**Hand-over after customer visit: ball nut for a machine tool feed axis**

The customer rebuilds machine tools and needs a flanged ball nut to replace worn ones on slides whose screws are still good. They want about 300 a year, as spares, without the screw. It is a quality product: precision comes first, but the price must still make a repair worthwhile.

**It must fit**
- Screw: 50 mm, lead 10 mm, right-hand; Gothic-arch track for 6.35 mm balls on a 51 mm ball circle; root 44.5 mm; free end turned to 30 mm.
- Housing: bore 93 mm H7, entered from one end, with six M10 holes on a 113 mm circle in its face.
- Grease line: R 1/8 fitting, arriving radially at the front of the housing, midway between two bolts.
- Room in front of the housing face: 150 mm diameter, 20 mm deep, bolt heads included.

**Targets**
- Overall length 220 mm at most; mass 9 kg at most, as one fitter lifts it in.
- Mean thrust 12 kN over 500 km of travel.
- A jam of 50 kN, either way, without lasting damage.
- Feed to 10 m/min.
- No lost motion on reversal; drag from preload 2 N m at most, seals not counted.
- A fitter can restore the preload with the nut still on the screw.
- It works behind telescopic covers, with fine chips about, and is greased every 500 hours. Grease must reach all the balls.
- It arrives with its balls in place and goes onto the screw without special tools.

**Who makes it**
A small precision machining shop. It cannot grind a helical track after hardening, and this volume won't pay for casting or press tooling.

# The design

## What the thrust and the housing ask for

The 50 kN jam sizes the load path. It can come either way, so it either presses the flange onto the housing or pulls on the six bolts: 50,000 / 6 = 8.3 kN each, or 144 N/mm² on an M10's 58 mm². At 10 mm lead, 10 m/min is 1,000 rpm. The same jam twists the nut with 50,000 × 0.010 / 2π = 80 N m.

The bore is the tightest limit. Everything behind the flange, ball returns included, must pass through 93 mm.

## Taking out the backlash

| Option | For | Against |
|---|---|---|
| One nut, oversize balls | Short and light | Balls touch at four points and skid; adjusting means changing every ball |
| One nut, step in the lead | No extra pieces | The step is fixed when the track is cut, and cannot be corrected after hardening |
| Two nuts and a ground spacer | Adjustable to microns on a flat face | Longer, heavier, needs a key |

Two nuts win, because this shop can grind a flat face very accurately but not a helix. The spacer forces the nuts apart, so their balls bear on opposite flanks of the screw. One nut carries thrust each way.

The nominal spacer is 7.04 mm thick. Of this, 0.027 mm takes up the play of both nuts and 0.010 mm is squeeze, for an estimated 4 kN of preload. Each spacer is ground until its own pair drags 1.0 to 1.6 N m.

## Two circuits in each nut

Each circuit has 2.5 loaded turns and 63 loaded balls, so one nut carries thrust on 126. At 50 kN, with contact at 47 degrees, each ball sees 50,000 / (126 × sin 47°) = 540 N.

Circuits lie 30 mm apart. A third in each nut would add 60 mm, making 253 mm against the limit of 220, and about 1.9 kg, making 9.3 kg against 9.

## Bringing the balls back inside 93 mm

| Option | Why it loses or wins |
|---|---|
| One-turn deflectors in the wall | Five loaded turns a nut need at least ten small curved pieces in all |
| End caps and a lengthwise hole | One queue of 126 loaded balls a nut; the caps need length beside the wipers |
| Bent tubes in a pocket | Four identical tubes, bent from drawn tube; wins |

The tubes lie in a flat-floored pocket, 33.5 mm from the axis. The floor leaves 4.8 mm of steel over the bottom of the track. Oblong holes let the bends sink below the floor, so the tubes reach only 45.3 mm from the axis, inside the plain nut's 46.35 mm.

Tube bore and nut passage are both 6.9 mm, 0.55 mm over the ball. Each passage tapers into the track at 10 degrees a side, so a returning ball meets no step. A tongue on each leg stands in the track and lifts the balls out. The leg rests on a small heel opposite, so the tongue carries no clamping load.

One bar holds both tubes of a nut. Its seats are 0.1 mm shallow, so its three screws spring the tubes down as it seats. The screws meet the bore only where the track is idle.

## Holding the nuts in step, yet letting the spacer out

If one nut turned against the other, the preload would go. A key 8 mm wide bridges the joint. If the plain nut takes the jam and friction is ignored, the key sees 80 N m / 0.042 m = 1.9 kN. On the straight flank in one nut, 12.5 × 7 mm, that is 22 N/mm².

A solid ring could be changed only by taking a nut off the screw. The spacer is therefore two halves, held by a 2 mm lip in each nut. With the key out, half a turn of the plain nut opens 5 mm, and the lips need 4 mm.

Only the flanged nut fits the bore, at 92.98 mm. The plain nut is 92.7 mm, so the two don't fight over location.

## Flange, grease and chips

The flange is 135 × 18 mm. Counterbores 11 mm deep sink the M10 heads and leave 7 mm under them. Shear round a 16 mm head is 8,300 / (π × 16 × 7) = 24 N/mm².

Grease enters the rim through an Rp 1/8 port. A 4 mm duct slopes over the wiper into the idle end of the track. The butted spacer halves close the ball space, so grease can pass on to the plain nut.

Each wiper has a helical ridge that runs in the screw's track with about 0.3 mm of gap. A rubbing seal would keep out more, but it would add drag and wear. Two set screws hold the ridge in phase.

## A hard track without a thread grinder

Carburising and quenching would move the track by more than the 0.010 mm squeeze, and nobody here could grind it true again. The nuts are therefore of nitriding steel, bought quenched and tempered. The track is turned to size, nitrided about 0.6 mm deep and lapped. It runs right through the nut, so the tool enters and leaves freely, and deep chamfers blunt its ends.

## Pieces and how they are made

| Piece | Material | Process | What the process asks |
|---|---|---|---|
| Flanged nut, plain nut | 31CrMoV9 | Turn, mill, nitride, lap, grind outside | Through track; wheel run-out behind the flange |
| Spacer halves (2) | 100Cr6 | Turn a ring, harden, split by wire, grind together | Flat faces; 0.15 mm fitting stock |
| Return tubes (4) | Mild steel S235 | Bend, mill ends, carbonitride | One bend radius, both bends in one plane |
| Clamp bars (2) | C45 | Mill | Seats open to the sole, for a ball-end cutter |
| Wipers (2) | Acetal | Turn and thread, mill ridge ends | One piece for both ends |
| Arbor | PP | Saw and face extruded tube | Plain section |

Stock and standard cutters suit 300 a year; no piece needs a mould or a press tool.

Bought: 324 balls from one lot, a DIN 6885 E 8 × 7 × 40 key with two M3 × 8 screws, six M4 × 12 clamp screws, four M4 × 10 set screws and two cable ties.

## Travelling without a screw

A 44 mm plastic arbor, just under the screw's root, keeps the balls in. Its 34 mm bore slips over the screw's 30 mm end. The fitter cuts the ties, butts the arbor against the thread and winds the nut across.

## Order of assembly

1. Feed greased balls into each nut on a mandrel.
2. Fill the tubes, leaving about one ball's room in each circuit, and seat them.
3. Screw down the clamp bars with thread locker.
4. Run both nuts, still without wipers, onto a master screw, fit the spacer, line up the keyways, lay in the key to hold the preload, measure the drag and regrind until it is right.
5. Screw down the key.
6. Fit the wipers in phase and set their screws lightly.
7. Wind the nut onto the arbor and tie it.

## Check against the brief

| Target | Verdict |
|---|---|
| Screw, housing, bolts, grease fitting | Met: 51 mm ball circle, 92.98 mm body in 93 mm, six holes on 113 mm, Rp 1/8 midway between two |
| Front room 150 × 20 mm | Met: 135 × 18 mm, heads sunk |
| Length 220 mm | Met: 193 mm, without the arbor |
| Mass 9 kg | Met: 7.4 kg |
| 12 kN for 500 km | To be tested. An estimated 57.7 kN rating gives (57.7 / 12)³ = 111 million turns, or 1,110 km |
| 50 kN jam | Flange (24 N/mm²), key (22) and spacer (50,000 / 3,400 = 15) are lightly stressed; track to be tested |
| 10 m/min | To be tested |
| No lost motion, drag 2 N m | Drag set to 1.0 to 1.6 N m on the master screw; to be tested on the customer's |
| Preload restored on the screw | Met for access: 5 mm opening for 4 mm of lips. After wear the fitter needs a thicker spacer, ground to fit; it isn't in the model yet and must be offered as a spare |
| Chips kept out, grease to all balls and good for 500 hours | To be tested |
| Delivery with balls, no special tools | Met: 44 mm arbor to a 44.5 mm root, 34 mm bore over the 30 mm end |
| Price | Not costed; to be worked out before release and set against what a repair may cost |

**Trade-offs and open points**
- The rating estimate belongs to a ground track. Ours is turned and lapped, so a first article must prove its finish and life.
- Preload is set on a master screw. A customer's screw with a slightly different track may need the spacer fitted again. This stays open: the customer has to be asked how far the tracks differ and who would refit it.
- The wipers leave a gap, which stops chips better than liquid. Chips finer than the gap can pass; if the test finds them in the track, the ridge must fit closer or rub.
- The middle clamp screw has only about 4.8 mm of thread before the idle track.
- Pulling the arbor out without a screw behind it spills the balls. A warning label is needed, and the model has none.

design.py (build123d, millimetres) builds the pieces and their assembly, and ends with product, the parts list, where each made piece names the folder of its shop programs. Its other words: bodies: what moves as one, the first standing still; joins: how the copies of a body hold; joints: a tree, each at 0 in the pose drawn; holds_by: the pair that keeps a setting, or hand, or load; flexible: thin and springy; order: each copy with the way it comes from, and how far; show: about six seconds of the product at work; stands: false if it is held, hung or bolted down; mounted: what a wall, door or bench holds; hosted: borne by the machine named in part_of; bends: pressed aside as the other moves; part_of: the larger machine; in_place: wound, tied or threaded where it sits; yearly: how many are made in a year; spec: the ratings, loads, sizes and flows of such a product.

FILE: design.py
"""Flanged double ball nut 50 x 10, right hand, with four return tubes, on its shipping arbor."""
import math
from functools import cache

from build123d import *


# Ball track: two circuits of 2.5 turns in each nut
LEAD, TURNS, BALL_D, PITCH_R = 10, 2.5, 6.35, 25.5  # for a ball screw 50 x 10
LEAD_ANGLE = math.degrees(math.atan(LEAD / (math.tau * PITCH_R)))
ARCH_R, ARCH_OFFSET = 3.3, 0.085  # Gothic arch of nut and screw, square to the helix, contact at 47 degrees
BORE_D, BORE_EDGE = 52.5, 2.7  # chamfered to below the groove, which so ends blunt
THRUST = 57700  # dynamic rating in newtons, either way
CIRCUITS = (-15, 15)  # from the middle of a nut's tubes
TRACK_BALLS, TUBE_BALLS = 63, 18  # in each circuit

# Nuts, each measured from its outer face
# The raceway is finish-turned, nitrided and lapped where a factory carburises and grinds it
HOUSING_D, EDGE = 93, 0.5  # the machine's bore, H7
BODY_D = HOUSING_D - 0.02  # g6
PLAIN_D = HOUSING_D - 0.3  # clear of the housing, so that only the flanged nut locates
FLANGED_L, FLANGED_MIDDLE, FLANGED_POCKET = 95, 53.5, (18.5, 88)
PLAIN_L, PLAIN_MIDDLE, PLAIN_POCKET = 91, 49.5, (13.5, 83.5)
FLOOR, POCKET_R = 33.5, 0.5  # axis to pocket floor, and its corner
FLANGE_D, FLANGE_T = 135, 18
RELIEF_W, RELIEF_DEPTH = 2, 0.3  # run-out for the grinding wheel
BOLTS, BOLT_CIRCLE, BOLT_D = 6, 113, 11  # for ISO 4762 M10
BOLT_HEAD_D, BOLT_HEAD_DEPTH = 17.5, 11
PORT_D, PORT_PITCH, PORT_DEPTH, PORT_Z = 9.73, 0.907, 9, 9  # grease port Rp 1/8, for an R 1/8 nipple
PORT_CORE_D, PORT_CORE_DEPTH = 8.6, 12
DUCT_D, DUCT_SLOPE, DUCT_L = 4, 9.5, 32  # rises over the wiper into the idle end of the groove
RECESS_D, RECESS_DEPTH = 62, 2.5  # takes a lip of the spacer

# Return tubes and their holes
TUBE_D, TUBE_WALL, BEND_R = 8, 0.55, 16
TUBE_RISE = TURNS * LEAD  # each leg is centred on the track at its tangent
TUBE_BACK = 39  # axis to the middle of the straight run
SEAT = 12.5  # axis to the shoulder on which a leg stands
TONGUE_L, TONGUE_W, TONGUE_ROOT_R = 4.5, 2.4, 2
HEEL_H = 0.3  # a leg stands on a heel opposite its tongue, so that the tongue's root clears the shoulder
LEG_HOLE_D, PASSAGE_D = 8.2, TUBE_D - 2 * TUBE_WALL
BLEND_L, BLEND_ANGLE = 4.5, 10  # past the tangent each passage tapers into the raceway and leaves no step
BLEND_END_R = PASSAGE_D / 2 - BLEND_L * math.tan(math.radians(BLEND_ANGLE))
SLOT_W, SLOT_L, SLOT_DEPTH = 8.6, 6.5, 9  # room for the bend
SLANT = math.degrees(math.atan2(TUBE_RISE, 2 * PITCH_R))
HALF_SPAN = math.hypot(PITCH_R, TUBE_RISE / 2)

# Clamp bars
BAR_W, BAR_L, BAR_H, BAR_EDGE = 12, 67, 11.5, 0.7
BAR_NIP = 0.1  # it stands on the tubes, and its screws spring them this far as it seats
BAR_SEAT_W, BAR_SEAT_H = 8.2, TUBE_BACK + TUBE_D / 2 - FLOOR - BAR_NIP
SCREWS = (-27, 0, 27)  # each meets the bore where the groove is idle
SCREW_D, SCREW_L, SCREW_HOLE_D, SCREW_HEAD_D, SCREW_HEAD_DEPTH = 4, 12, 4.5, 8, 4.5

# Split preload spacer and key
AXIAL_PLAY = 4 * (math.sqrt((ARCH_R - BALL_D / 2) ** 2 - ARCH_OFFSET**2) - ARCH_OFFSET)  # of both nuts on the screw
SQUEEZE = 0.01  # presses the two nuts' balls onto opposite flanks of the screw with 4 kN
DRAG = (1.0, 1.6)  # newton metres at 3 to 5 kN, without wipers: each spacer is ground until its pair of nuts has this
SPACER_T, SPACER_D = 7 + AXIAL_PLAY + SQUEEZE, 92.6  # the halves butt, and so shut the ball space
SPACER_BORE_D = 54
LIP_D, LIP_H = RECESS_D - 0.05, 2  # one on each face: they centre the nuts and keep the halves together
KEY_W, KEY_H, KEY_L, KEY_FLOOR = 8, 7, 40, 38.5  # DIN 6885 form E, h9 in N9 keyways
KEY_SCREW_X, KEY_HOLE_D, KEY_HEAD_D, KEY_HEAD_DEPTH = 10, 3.4, 6, 2.4
KEY_SCREW_D, KEY_SCREW_L, KEY_TAP_DEPTH, KEY_CORE_D, KEY_CORE_DEPTH = 3, 8, 5, 2.5, 6.5
KEYWAY_L = (KEY_L - SPACER_T) / 2 + 0.25
NOTCH_PLAY = 0.1  # of the spacer round the key

# Wipers
WIPER_SEAT_D, WIPER_D, WIPER_T, WIPER_BORE_D = 63, 62.9, 10, 50.4
WIPER_EDGE = 0.6  # on the face that goes in first; clears the seat's corner
RIDGE_R = 2.9  # runs in the screw's groove
TRIM_D, TRIM_DEPTH, TRIM_ANGLES = 6, 1.2, (82, 110)  # blunts the ridge where it runs out of a face
TRIM_R = (WIPER_BORE_D - TRIM_D) / 2 + 0.1
SET_D, SET_L, SET_Z = 4, 10, 4  # off the middle, so that a wiper can't be locked face about
SET_THREAD_R, SET_CLEAR_D = BODY_D / 2, 4.8  # the flange is drilled clear of the tap's shank down to the body
SPOT_D, SPOT_DEPTH, SPOT_ANGLES = 4.2, 2, (66, 231)  # for the set screws' tips; not opposite, so they match only with the ridge in phase

# Shipping arbor, just under the screw's root diameter, and cable ties
ARBOR_D, ARBOR_BORE_D, ARBOR_PROUD, ARBOR_EDGE = 44, 34, 5, 1
LENGTH = FLANGED_L + SPACER_T + PLAIN_L
ARBOR_L = LENGTH + 2 * ARBOR_PROUD
SWING = 360 * ARBOR_PROUD / LEAD  # degrees until the nut is flush with the arbor's end
TIE_W, TIE_T, TIE_HEAD, TIE_ANGLE = 4.8, 1.3, (7, 8.5, 6), 240
UNDER = -ARBOR_PROUD - TIE_T / 2
# Each tie: its head, then its strap's corners (out toward the bolt hole, sideways, over the flange face, bend radius)
OUTER_TIE = (Pos(21, -2.5, 203) * Rot(0, 45, 0),
             [(22, -2.5, 201, 0), (26, -2.5, 197, 6), (PLAIN_D / 2 + 1, 1.5, 194, 3), (55.5, 2.5, 30, 200), (55.5, 2.5, UNDER, 9),
              (14, 2.5, UNDER, 3), (14, 2.5, 225, 18), (-22.5, 2.5, 225, 18), (-22.5, 2.5, 199.5, 0)])
INNER_TIE = (Pos(-22.5, 2.5, 204),
             [(-21, 2.5, 202, 0), (-12, 2.5, 202, 6), (-12, 2.5, 175, 10), (11, -2.5, 175, 10), (11, -2.5, 193, 8), (27.5, -2.5, 209.5, 6),
              (12, -2.5, 221, 16), (-14.5, -2.5, 217, 16), (-14.5, -2.5, 160, 50), (14, -2.5, 20, 50), (14, -2.5, UNDER, 3),
              (58, -2.5, UNDER, 9), (58, -2.5, 40, 200), (51.5, -2.5, 155, 0)])

BASE = Pos(0, 0, ARBOR_PROUD + TIE_T)
UP = (Align.CENTER, Align.CENTER, Align.MIN)
DOWN = (Align.CENTER, Align.CENTER, Align.MAX)


def pocket_plane(middle, height=0):
    """Faces the pocket: x across it, y along the nut, z outward from the axis."""
    return Plane.XZ.shift_origin((0, 0, middle)).offset(height)


def legs(circuit=0):
    """Places of a tube's two legs in the pocket plane, with the way in which each bends."""
    return [(side * PITCH_R, circuit - side * TUBE_RISE / 2, 90 + side * 90 - SLANT) for side in (1, -1)]


def track_start(middle):
    """Height below the outer face at which the groove crosses +x."""
    return (middle + LEAD / 4) % LEAD - 2 * LEAD


def wiper_turn(middle):
    """Angle that brings a wiper's ridge into phase with the groove."""
    return -360 * track_start(middle) / LEAD


def set_angles(middle):
    return [wiper_turn(middle) + angle for angle in SPOT_ANGLES]


def one_turn(section):
    return Solid.sweep(section.face(), Wire([Helix(LEAD, LEAD, PITCH_R, mode=Mode.PRIVATE).edge()]), is_frenet=True)


@cache
def groove_turn():
    depth = math.sqrt(ARCH_R**2 - ARCH_OFFSET**2) - ARCH_OFFSET
    with BuildSketch(Plane.XZ.rotated((LEAD_ANGLE, 0, 0))) as arch:
        with BuildLine():
            RadiusArc((PITCH_R, depth), (PITCH_R + depth, 0), ARCH_R)
            RadiusArc((PITCH_R + depth, 0), (PITCH_R, -depth), ARCH_R)
            Line((PITCH_R, -depth), (PITCH_R, depth))
        make_face()
    return one_turn(arch.sketch)


def nut_outline(length, flanged):
    """Half section of a turned nut as (radius, height), from the wiper seat round the outside to the bore."""
    r, seat, recess, bore = (BODY_D if flanged else PLAIN_D) / 2, WIPER_SEAT_D / 2, RECESS_D / 2, BORE_D / 2
    rim = FLANGE_D / 2 if flanged else r
    relief = [(r - RELIEF_DEPTH, FLANGE_T), (r - RELIEF_DEPTH, FLANGE_T + RELIEF_W), (r, FLANGE_T + RELIEF_W)]
    flange = [(rim, FLANGE_T - EDGE), (rim - EDGE, FLANGE_T), *relief] if flanged else []
    return [(bore, WIPER_T + BORE_EDGE), (bore + BORE_EDGE, WIPER_T), (seat, WIPER_T), (seat, EDGE), (seat + EDGE, 0),
            (rim - EDGE, 0), (rim, EDGE), *flange, (r, length - EDGE), (r - EDGE, length), (recess + EDGE, length), (recess, length - EDGE),
            (recess, length - RECESS_DEPTH), (bore + BORE_EDGE, length - RECESS_DEPTH), (bore, length - RECESS_DEPTH - BORE_EDGE)]


def nut_body(length, middle, pocket, flanged):
    with BuildPart() as nut:
        with BuildSketch(Plane.XZ):
            Polygon(*nut_outline(length, flanged), align=None)
        revolve(axis=Axis.Z)
        for turn in range(1, length // LEAD + 3):  # raceway
            add(Pos(0, 0, track_start(middle) + turn * LEAD) * groove_turn(), mode=Mode.SUBTRACT)
        with BuildSketch(Plane.YZ), Locations((-FLOOR, pocket[0])):  # tube pocket
            RectangleRounded(BODY_D, pocket[1] - pocket[0], POCKET_R, align=(Align.MAX, Align.MIN))
        extrude(amount=BODY_D, both=True, mode=Mode.SUBTRACT)
        holes = [leg for circuit in CIRCUITS for leg in legs(circuit)]
        with BuildSketch(pocket_plane(middle, FLOOR)):  # oblong mouths
            for x, y, way in holes:
                with Locations(Location((x, y), way) * Pos(SLOT_L / 2, 0)):
                    SlotCenterToCenter(SLOT_L, SLOT_W)
        extrude(amount=-SLOT_DEPTH, mode=Mode.SUBTRACT)
        with Locations(pocket_plane(middle, FLOOR)):
            with Locations(*[(x, y) for x, y, _ in holes]):  # leg seats and ball passages
                CounterBoreHole(PASSAGE_D / 2, LEG_HOLE_D / 2, FLOOR - SEAT, FLOOR)
            with Locations(*[(x, y, -FLOOR) for x, y, _ in holes]):  # blends into the raceway
                Cone(BLEND_END_R, PASSAGE_D / 2, BLEND_L, align=DOWN, mode=Mode.SUBTRACT)
            with Locations(*[(0, y) for y in SCREWS]):  # M4 for the clamp bar
                Cylinder(SCREW_D / 2, FLOOR - PITCH_R, align=DOWN, mode=Mode.SUBTRACT)
        key_angle = 0 if flanged else 180  # the plain nut is fitted end for end
        with BuildSketch(radial(key_angle, KEY_FLOOR, length)):  # keyway
            SlotOverall(2 * KEYWAY_L, KEY_W)
        extrude(amount=2 * KEY_H, mode=Mode.SUBTRACT)
        with Locations(radial(key_angle, KEY_FLOOR, length + SPACER_T / 2 - KEY_SCREW_X)):  # M3 for the key
            CounterBoreHole(KEY_CORE_D / 2, KEY_SCREW_D / 2, KEY_TAP_DEPTH, KEY_CORE_DEPTH)
        for angle in set_angles(middle):  # M4 for the wiper's set screws
            with Locations(radial(angle, SET_THREAD_R, SET_Z)):
                Cylinder(SET_D / 2, SET_THREAD_R - PITCH_R, align=DOWN, mode=Mode.SUBTRACT)
                Cylinder(SET_CLEAR_D / 2, FLANGE_D / 2, align=UP, mode=Mode.SUBTRACT)
    return nut.part


def radial(angle, radius, height):
    """A place whose z points away from the axis."""
    return Rot(0, 0, angle) * Pos(radius, 0, height) * Rot(0, 90, 0)


PORT = radial(270, FLANGE_D / 2, PORT_Z)
DUCT = PORT * Pos(0, 0, -PORT_CORE_DEPTH) * Rot(0, DUCT_SLOPE, 0)


@cache
def make_flanged_nut():
    with BuildPart() as nut:
        add(nut_body(FLANGED_L, FLANGED_MIDDLE, FLANGED_POCKET, flanged=True))
        with Locations(Rot(180, 0, 0)), PolarLocations(BOLT_CIRCLE / 2, BOLTS):
            CounterBoreHole(BOLT_D / 2, BOLT_HEAD_D / 2, BOLT_HEAD_DEPTH, FLANGE_T)
        with Locations(PORT):
            CounterBoreHole(PORT_CORE_D / 2, PORT_D / 2, PORT_DEPTH, PORT_CORE_DEPTH)
        with Locations(DUCT * Pos(0, 0, 1)):
            Cylinder(DUCT_D / 2, DUCT_L, align=DOWN, mode=Mode.SUBTRACT)
    return nut.part


@cache
def make_plain_nut():
    return nut_body(PLAIN_L, PLAIN_MIDDLE, PLAIN_POCKET, flanged=False)


def make_spacer_half():
    with BuildPart() as half:
        Cylinder(SPACER_D / 2, SPACER_T)
        Cylinder(LIP_D / 2, SPACER_T + 2 * LIP_H)
        Hole(SPACER_BORE_D / 2)
        with Locations(radial(0, KEY_FLOOR - NOTCH_PLAY, 0)):  # notch for the key
            Box(KEY_L, KEY_W + 2 * NOTCH_PLAY, 2 * KEY_H, align=UP, mode=Mode.SUBTRACT)
        split(bisect_by=Plane.XZ)
    return half.part


def tube_path(start):
    """Centre line of a tube in the pocket plane, with its ends at that height over the axis."""
    (x0, y0, _), (x1, y1, _) = legs()
    with BuildLine() as path:
        FilletPolyline((x0, y0, start), (x0, y0, TUBE_BACK), (x1, y1, TUBE_BACK), (x1, y1, start), radius=BEND_R)
    return path.wire()


def make_return_tube():
    path = tube_path(SEAT - TONGUE_L)
    with BuildPart() as tube:
        with BuildSketch(Plane.XY.offset(SEAT - TONGUE_L)), Locations(legs()[0][:2]):
            Circle(TUBE_D / 2)
            Circle(TUBE_D / 2 - TUBE_WALL, mode=Mode.SUBTRACT)
        sweep(path=path)
        for x, y, _ in legs():  # each end is cut back to leave a pickup tongue on the screw's side
            with BuildSketch(Plane.YZ.offset(x)), Locations((y, SEAT + HEEL_H)):
                with GridLocations(TUBE_D + TONGUE_W, 0, 2, 1):
                    RectangleRounded(TUBE_D, TUBE_D, TONGUE_ROOT_R, align=(Align.CENTER, Align.MAX))
            extrude(amount=TUBE_D, both=True, mode=Mode.SUBTRACT)
            with Locations((x + math.copysign(TUBE_D / 2, x), y, SEAT)):
                Box(TUBE_D, 2 * TUBE_D, TUBE_D, align=DOWN, mode=Mode.SUBTRACT)
    return tube.part


def make_clamp_bar():
    with BuildPart() as bar:
        Box(BAR_W, BAR_L, BAR_H, align=UP)
        chamfer(bar.edges().group_by(Axis.Z)[-1], BAR_EDGE)
        with BuildSketch(*[Location((0, y, 0), -SLANT) * Plane.YZ.location for y in CIRCUITS]):  # tube seats
            SlotOverall(2 * BAR_SEAT_H, BAR_SEAT_W, rotation=90)
        extrude(amount=BAR_W, both=True, mode=Mode.SUBTRACT)
        with Locations(*[(0, y, BAR_H) for y in SCREWS]):
            CounterBoreHole(SCREW_HOLE_D / 2, SCREW_HEAD_D / 2, SCREW_HEAD_DEPTH)
    return bar.part


def make_wiper():
    with BuildSketch(Plane.XZ) as ridge, Locations((PITCH_R, 0)):
        Circle(RIDGE_R)
    with BuildPart() as wiper:
        Cylinder(WIPER_D / 2, 3 * WIPER_T)
        Hole(WIPER_BORE_D / 2)
        with Locations(*[(0, 0, turn * LEAD) for turn in (-1, 0, 1)]):
            add(one_turn(ridge.sketch))
        Cylinder(WIPER_D, WIPER_T, align=UP, mode=Mode.INTERSECT)
        chamfer(wiper.faces().filter_by(Plane.XY).sort_by(Axis.Z)[-1].outer_wire().edges(), WIPER_EDGE)
        with BuildSketch(Plane.XY.offset(WIPER_T), Rot(180, 0, 0)):
            with BuildLine(mode=Mode.PRIVATE) as trim:
                CenterArc((0, 0), TRIM_R, TRIM_ANGLES[0], TRIM_ANGLES[1] - TRIM_ANGLES[0])
            SlotArc(trim.edge(), TRIM_D)
        extrude(amount=-TRIM_DEPTH, mode=Mode.SUBTRACT)
        with Locations(*[radial(a, WIPER_D / 2, SET_Z) for a in SPOT_ANGLES]):
            Cylinder(SPOT_D / 2, SPOT_DEPTH, align=DOWN, mode=Mode.SUBTRACT)
    return wiper.part


def make_arbor():
    with BuildPart() as arbor:
        Cylinder(ARBOR_D / 2, ARBOR_L, align=UP)
        chamfer(arbor.edges().filter_by(GeomType.CIRCLE), ARBOR_EDGE)
        Hole(ARBOR_BORE_D / 2)
    return arbor.part


def make_key():
    with BuildPart() as key:
        with BuildSketch():
            SlotOverall(KEY_L, KEY_W)
        extrude(amount=KEY_H)
        with Locations((-KEY_SCREW_X, 0, KEY_H), (KEY_SCREW_X, 0, KEY_H)):
            CounterBoreHole(KEY_HOLE_D / 2, KEY_HEAD_D / 2, KEY_HEAD_DEPTH)
    return key.part


def cable_tie(head, corners):
    # The strap's teeth and the head's pawl are left off
    with BuildPart() as tie:
        with BuildLine() as strap:
            FilletPolyline(*[c[:3] for c in corners], radius=[c[3] for c in corners[1:-1]])
        with BuildSketch(Plane(corners[0][:3], x_dir=(0, 1, 0), z_dir=strap.line % 0)):
            Rectangle(TIE_W, TIE_T)
        sweep(binormal=Pos(0, TIE_W, 0) * strap.wire())
        with Locations(head):
            Box(*TIE_HEAD)
            Box(TIE_T, TIE_W + 0.2, TIE_HEAD[2], mode=Mode.SUBTRACT)
    return tie.part


def socket_screw(d, length, socket, head_d=0):
    """ISO 4762 cap screw, or ISO 4026 set screw if it has no head."""
    with BuildPart() as screw:
        Cylinder(d / 2, length, align=DOWN)
        chamfer(screw.edges().sort_by(Axis.Z)[0], d / 10)
        if head_d:
            Cylinder(head_d / 2, d, align=UP)
        with BuildSketch(screw.faces().sort_by(Axis.Z)[-1]):
            RegularPolygon(socket / 2, 6, major_radius=False)
        extrude(amount=-d / 2, mode=Mode.SUBTRACT)
    return screw.part


def track_balls(middle):
    """Centres of the loaded balls of both circuits of a nut."""
    turns = [TURNS * (i + 0.5) / TRACK_BALLS for i in range(TRACK_BALLS)]
    return [Rot(0, 0, 360 * t) * Pos(PITCH_R, 0, middle + circuit + (t - TURNS / 2) * LEAD) for circuit in CIRCUITS for t in turns]


PLAIN = BASE * Pos(0, 0, LENGTH) * Rot(0, 180, 0)
NUTS = ((BASE, FLANGED_MIDDLE), (PLAIN, PLAIN_MIDDLE))
POCKETS = [nut * pocket_plane(middle).location for nut, middle in NUTS]
TUBES = [pocket * Pos(0, circuit, 0) for pocket in POCKETS for circuit in CIRCUITS]
SPACER = BASE * Pos(0, 0, FLANGED_L + SPACER_T / 2)
KEY = SPACER * radial(0, KEY_FLOOR, 0)
RETURN = tube_path(0)

if __name__ == "__main__":
    ball, tube, bar, wiper, half, key = Sphere(BALL_D / 2), make_return_tube(), make_clamp_bar(), make_wiper(), make_spacer_half(), make_key()
    screw, key_screw = socket_screw(SCREW_D, SCREW_L, socket=3, head_d=7), socket_screw(KEY_SCREW_D, KEY_SCREW_L, socket=2.5, head_d=5.5)
    set_screw = socket_screw(SET_D, SET_L, socket=2)
    assembly = Compound(children=[
        BASE * make_flanged_nut(),  # Flanged nut-1
        PLAIN * make_plain_nut(),  # Plain nut-1
        *[SPACER * Rot(a, 0, 0) * half for a in (0, 180)],  # Spacer half
        KEY * key,  # Key-1
        *[KEY * Pos(x, 0, KEY_H - KEY_HEAD_DEPTH) * key_screw for x in (-KEY_SCREW_X, KEY_SCREW_X)],  # Key screw
        *[place * tube for place in TUBES],  # Return tube
        *[pocket * Pos(0, 0, FLOOR + BAR_NIP) * bar for pocket in POCKETS],  # Clamp bar
        *[pocket * Pos(0, y, FLOOR + BAR_NIP + BAR_H - SCREW_HEAD_DEPTH) * screw for pocket in POCKETS for y in SCREWS],  # Clamp screw
        *[nut * Rot(0, 0, wiper_turn(middle)) * wiper for nut, middle in NUTS],  # Wiper
        *[nut * radial(a, WIPER_D / 2 - SPOT_DEPTH + SET_L, SET_Z) * set_screw for nut, middle in NUTS for a in set_angles(middle)],  # Set screw
        *[nut * place * ball for nut, middle in NUTS for place in track_balls(middle)],  # Ball
        *[place * Pos(RETURN @ ((i + 0.5) / TUBE_BALLS)) * ball for place in TUBES for i in range(TUBE_BALLS)],  # Ball
        BASE * Pos(0, 0, -ARBOR_PROUD) * make_arbor(),  # Arbor-1
        BASE * Rot(0, 0, TIE_ANGLE) * cable_tie(*OUTER_TIE),  # Outer tie-1
        BASE * Rot(0, 0, TIE_ANGLE) * cable_tie(*INNER_TIE),  # Inner tie-1
    ])


def copies(piece, first, count):
    return [f"{piece}-{first + i + 1}" for i in range(count)]


def outward(place):
    return list(place.z_axis.direction)


def way_out(tube, i):
    """Moves that take a tube's ball from its place out through the far leg."""
    points = [(tube * Pos(RETURN @ (k / (2 * TUBE_BALLS)))).position for k in range(2 * i + 1, 2 * TUBE_BALLS + 1)]
    return [list(b - a) for a, b in zip(points, points[1:])]


def nut_steps(n, name):
    """Loads one nut with greased balls, then closes it with tubes, clamp bar and wiper."""
    nut, middle = NUTS[n]
    front, end = [0, -1, 0], [-v for v in outward(nut)]
    steps = [{"put": [name]}]
    for ball, place in zip(copies("Ball", 2 * n * TRACK_BALLS, 2 * TRACK_BALLS), track_balls(middle)):
        steps += [{"put": [ball], "path": [list((nut * place).x_axis.direction * -LEAD), [FLANGED_L * v for v in end]]}]
    for t in (2 * n, 2 * n + 1):
        balls, tube = copies("Ball", 4 * TRACK_BALLS + t * TUBE_BALLS, TUBE_BALLS), f"Return tube-{t + 1}"
        filling = [{"put": [balls[i]], "path": way_out(TUBES[t], i)} for i in range(2, TUBE_BALLS - 2)]
        steps += [*[{"put": [balls[i], balls[-1 - i]], "from": front, "travel": 70} for i in (0, 1)],
                  {"group": f"filled tube {t + 1}", "steps": [{"put": [tube]}, *filling]},
                  {"put": [f"@filled tube {t + 1}"], "from": front, "travel": 65}]
    return steps + [{"put": copies("Clamp bar", n, 1), "from": front, "travel": 40},
                    {"put": copies("Clamp screw", 3 * n, 3), "from": front, "travel": 45},
                    {"put": copies("Wiper", n, 1), "from": end, "travel": 15},
                    *[{"put": copies("Set screw", 2 * n + i, 1), "from": outward(nut * radial(a, 0, 0)), "travel": 40} for i, a in enumerate(set_angles(middle))]]


COUNTS = {"Flanged nut": 1, "Plain nut": 1, "Spacer half": 2, "Key": 1, "Key screw": 2, "Return tube": 4, "Clamp bar": 2, "Clamp screw": 6,
          "Wiper": 2, "Set screw": 4, "Ball": 4 * (TRACK_BALLS + TUBE_BALLS), "Outer tie": 1, "Inner tie": 1}

product = {
    "name": "Flanged double ball nut 50 x 10",
    "yearly": 300,
    "part_of": "machine tool feed axis",
    "pieces": {
        "Flanged nut": {"folder": "flanged_nut", "material": "nitriding steel 31CrMoV9", "finish": "steel"},
        "Plain nut": {"folder": "plain_nut", "material": "nitriding steel 31CrMoV9", "finish": "steel"},
        "Spacer half": {"folder": "spacer_half", "material": "bearing steel 100Cr6", "finish": "steel"},
        "Return tube": {"folder": "return_tube", "material": "mild steel S235", "finish": "steel"},
        "Clamp bar": {"folder": "clamp_bar", "material": "steel C45", "finish": "steel"},
        "Wiper": {"folder": "wiper", "material": "acetal (POM)", "finish": "white plastic"},
        "Arbor": {"folder": "arbor", "material": "PP", "finish": "#e4e6d8 plastic"},
        "Key": {"bought": "parallel key DIN 6885 E 8x7x40", "material": "steel C45", "finish": "steel"},
        "Key screw": {"bought": "ISO4762 M3x8", "finish": "blackened steel"},
        "Clamp screw": {"bought": "ISO4762 M4x12", "finish": "blackened steel"},
        "Set screw": {"bought": "ISO4026 M4x10", "finish": "blackened steel"},
        "Ball": {"bought": "BALL 6.35"},
        "Outer tie": {"bought": "cable tie 4.8 x 550", "material": "PA6", "finish": "#f2f1e4 plastic", "flexible": True},
        "Inner tie": {"bought": "cable tie 4.8 x 550", "material": "PA6", "finish": "#f2f1e4 plastic", "flexible": True},
    },
    "bodies": {"arbor": ["Arbor-1"], "nut": [c for p, n in COUNTS.items() for c in copies(p, 0, n)]},
    # With the ties cut, the nut winds off the arbor and runs the whole stroke of the machine's screw, which drives and holds it.
    "joints": [{"name": "travel", "type": "screw", "on": "arbor", "moves": "nut", "at": [0, 0, 0], "axis": [0, 0, 1], "pitch": LEAD,
                "range": [-SWING, SWING], "hosted": True, "holds_by": "load"}],
    "show": [{"move": {"travel": SWING}, "seconds": 1.5}, {"move": {"travel": -SWING}, "seconds": 3}, {"move": {"travel": 0}, "seconds": 1.5}],
    # The ties' loop goes round both nuts and the arbor, each strap is held by a pawl in the other's head, and all screws have thread locker
    "joins": [["Outer tie-1", "Plain nut-1", "tie"], ["Inner tie-1", "Outer tie-1", "clamp"]],
    "bends": [["Outer tie-1", "Arbor-1"], ["Inner tie-1", "Arbor-1"]],
    "order": [*nut_steps(0, "Flanged nut-1"),
              *[{"put": [name], "from": [0, 0, 1], "travel": 10} for name in copies("Spacer half", 0, 2)],
              {"group": "plain half", "steps": nut_steps(1, "Plain nut-1")},
              {"put": ["@plain half"], "from": [0, 0, 1], "travel": 20},
              *[{"put": put, "from": outward(KEY), "travel": 30} for put in (["Key-1"], copies("Key screw", 0, 2))],
              {"put": ["Arbor-1"], "from": [0, 0, 1], "travel": ARBOR_L},
              {"put": ["Outer tie-1"], "in_place": "tied"},
              {"put": ["Inner tie-1"], "in_place": "tied"}],
    "stands": False,
    "mounted": ["Flanged nut-1"],  # bolted to the machine's slide
    "spec": {"size": [FLANGE_D, FLANGE_D, None], "grams": 7400,
             "mates": [["Flanged nut-1", f"PCD {BOLT_CIRCLE}"], ["Flanged nut-1", "Rp1/8"], ["Flanged nut-1", f"spigot {HOUSING_D} g6"],
                       ["Flanged nut-1", "ball screw 50 x 10"]],
             "loads": [{"on": "Plain nut-1", "newtons": THRUST, "way": [0, 0, -1]},  # through the spacer to the flange
                       {"on": "Flanged nut-1", "newtons": THRUST, "way": [0, 0, 1]}],  # straight to the flange
             "flows": [{"of": "grease", "in": list((BASE * PORT * Pos(0, 0, -2)).position), "out": list((BASE * DUCT * Pos(0, 0, 5 - DUCT_L)).position), "bore": 3}]},
}
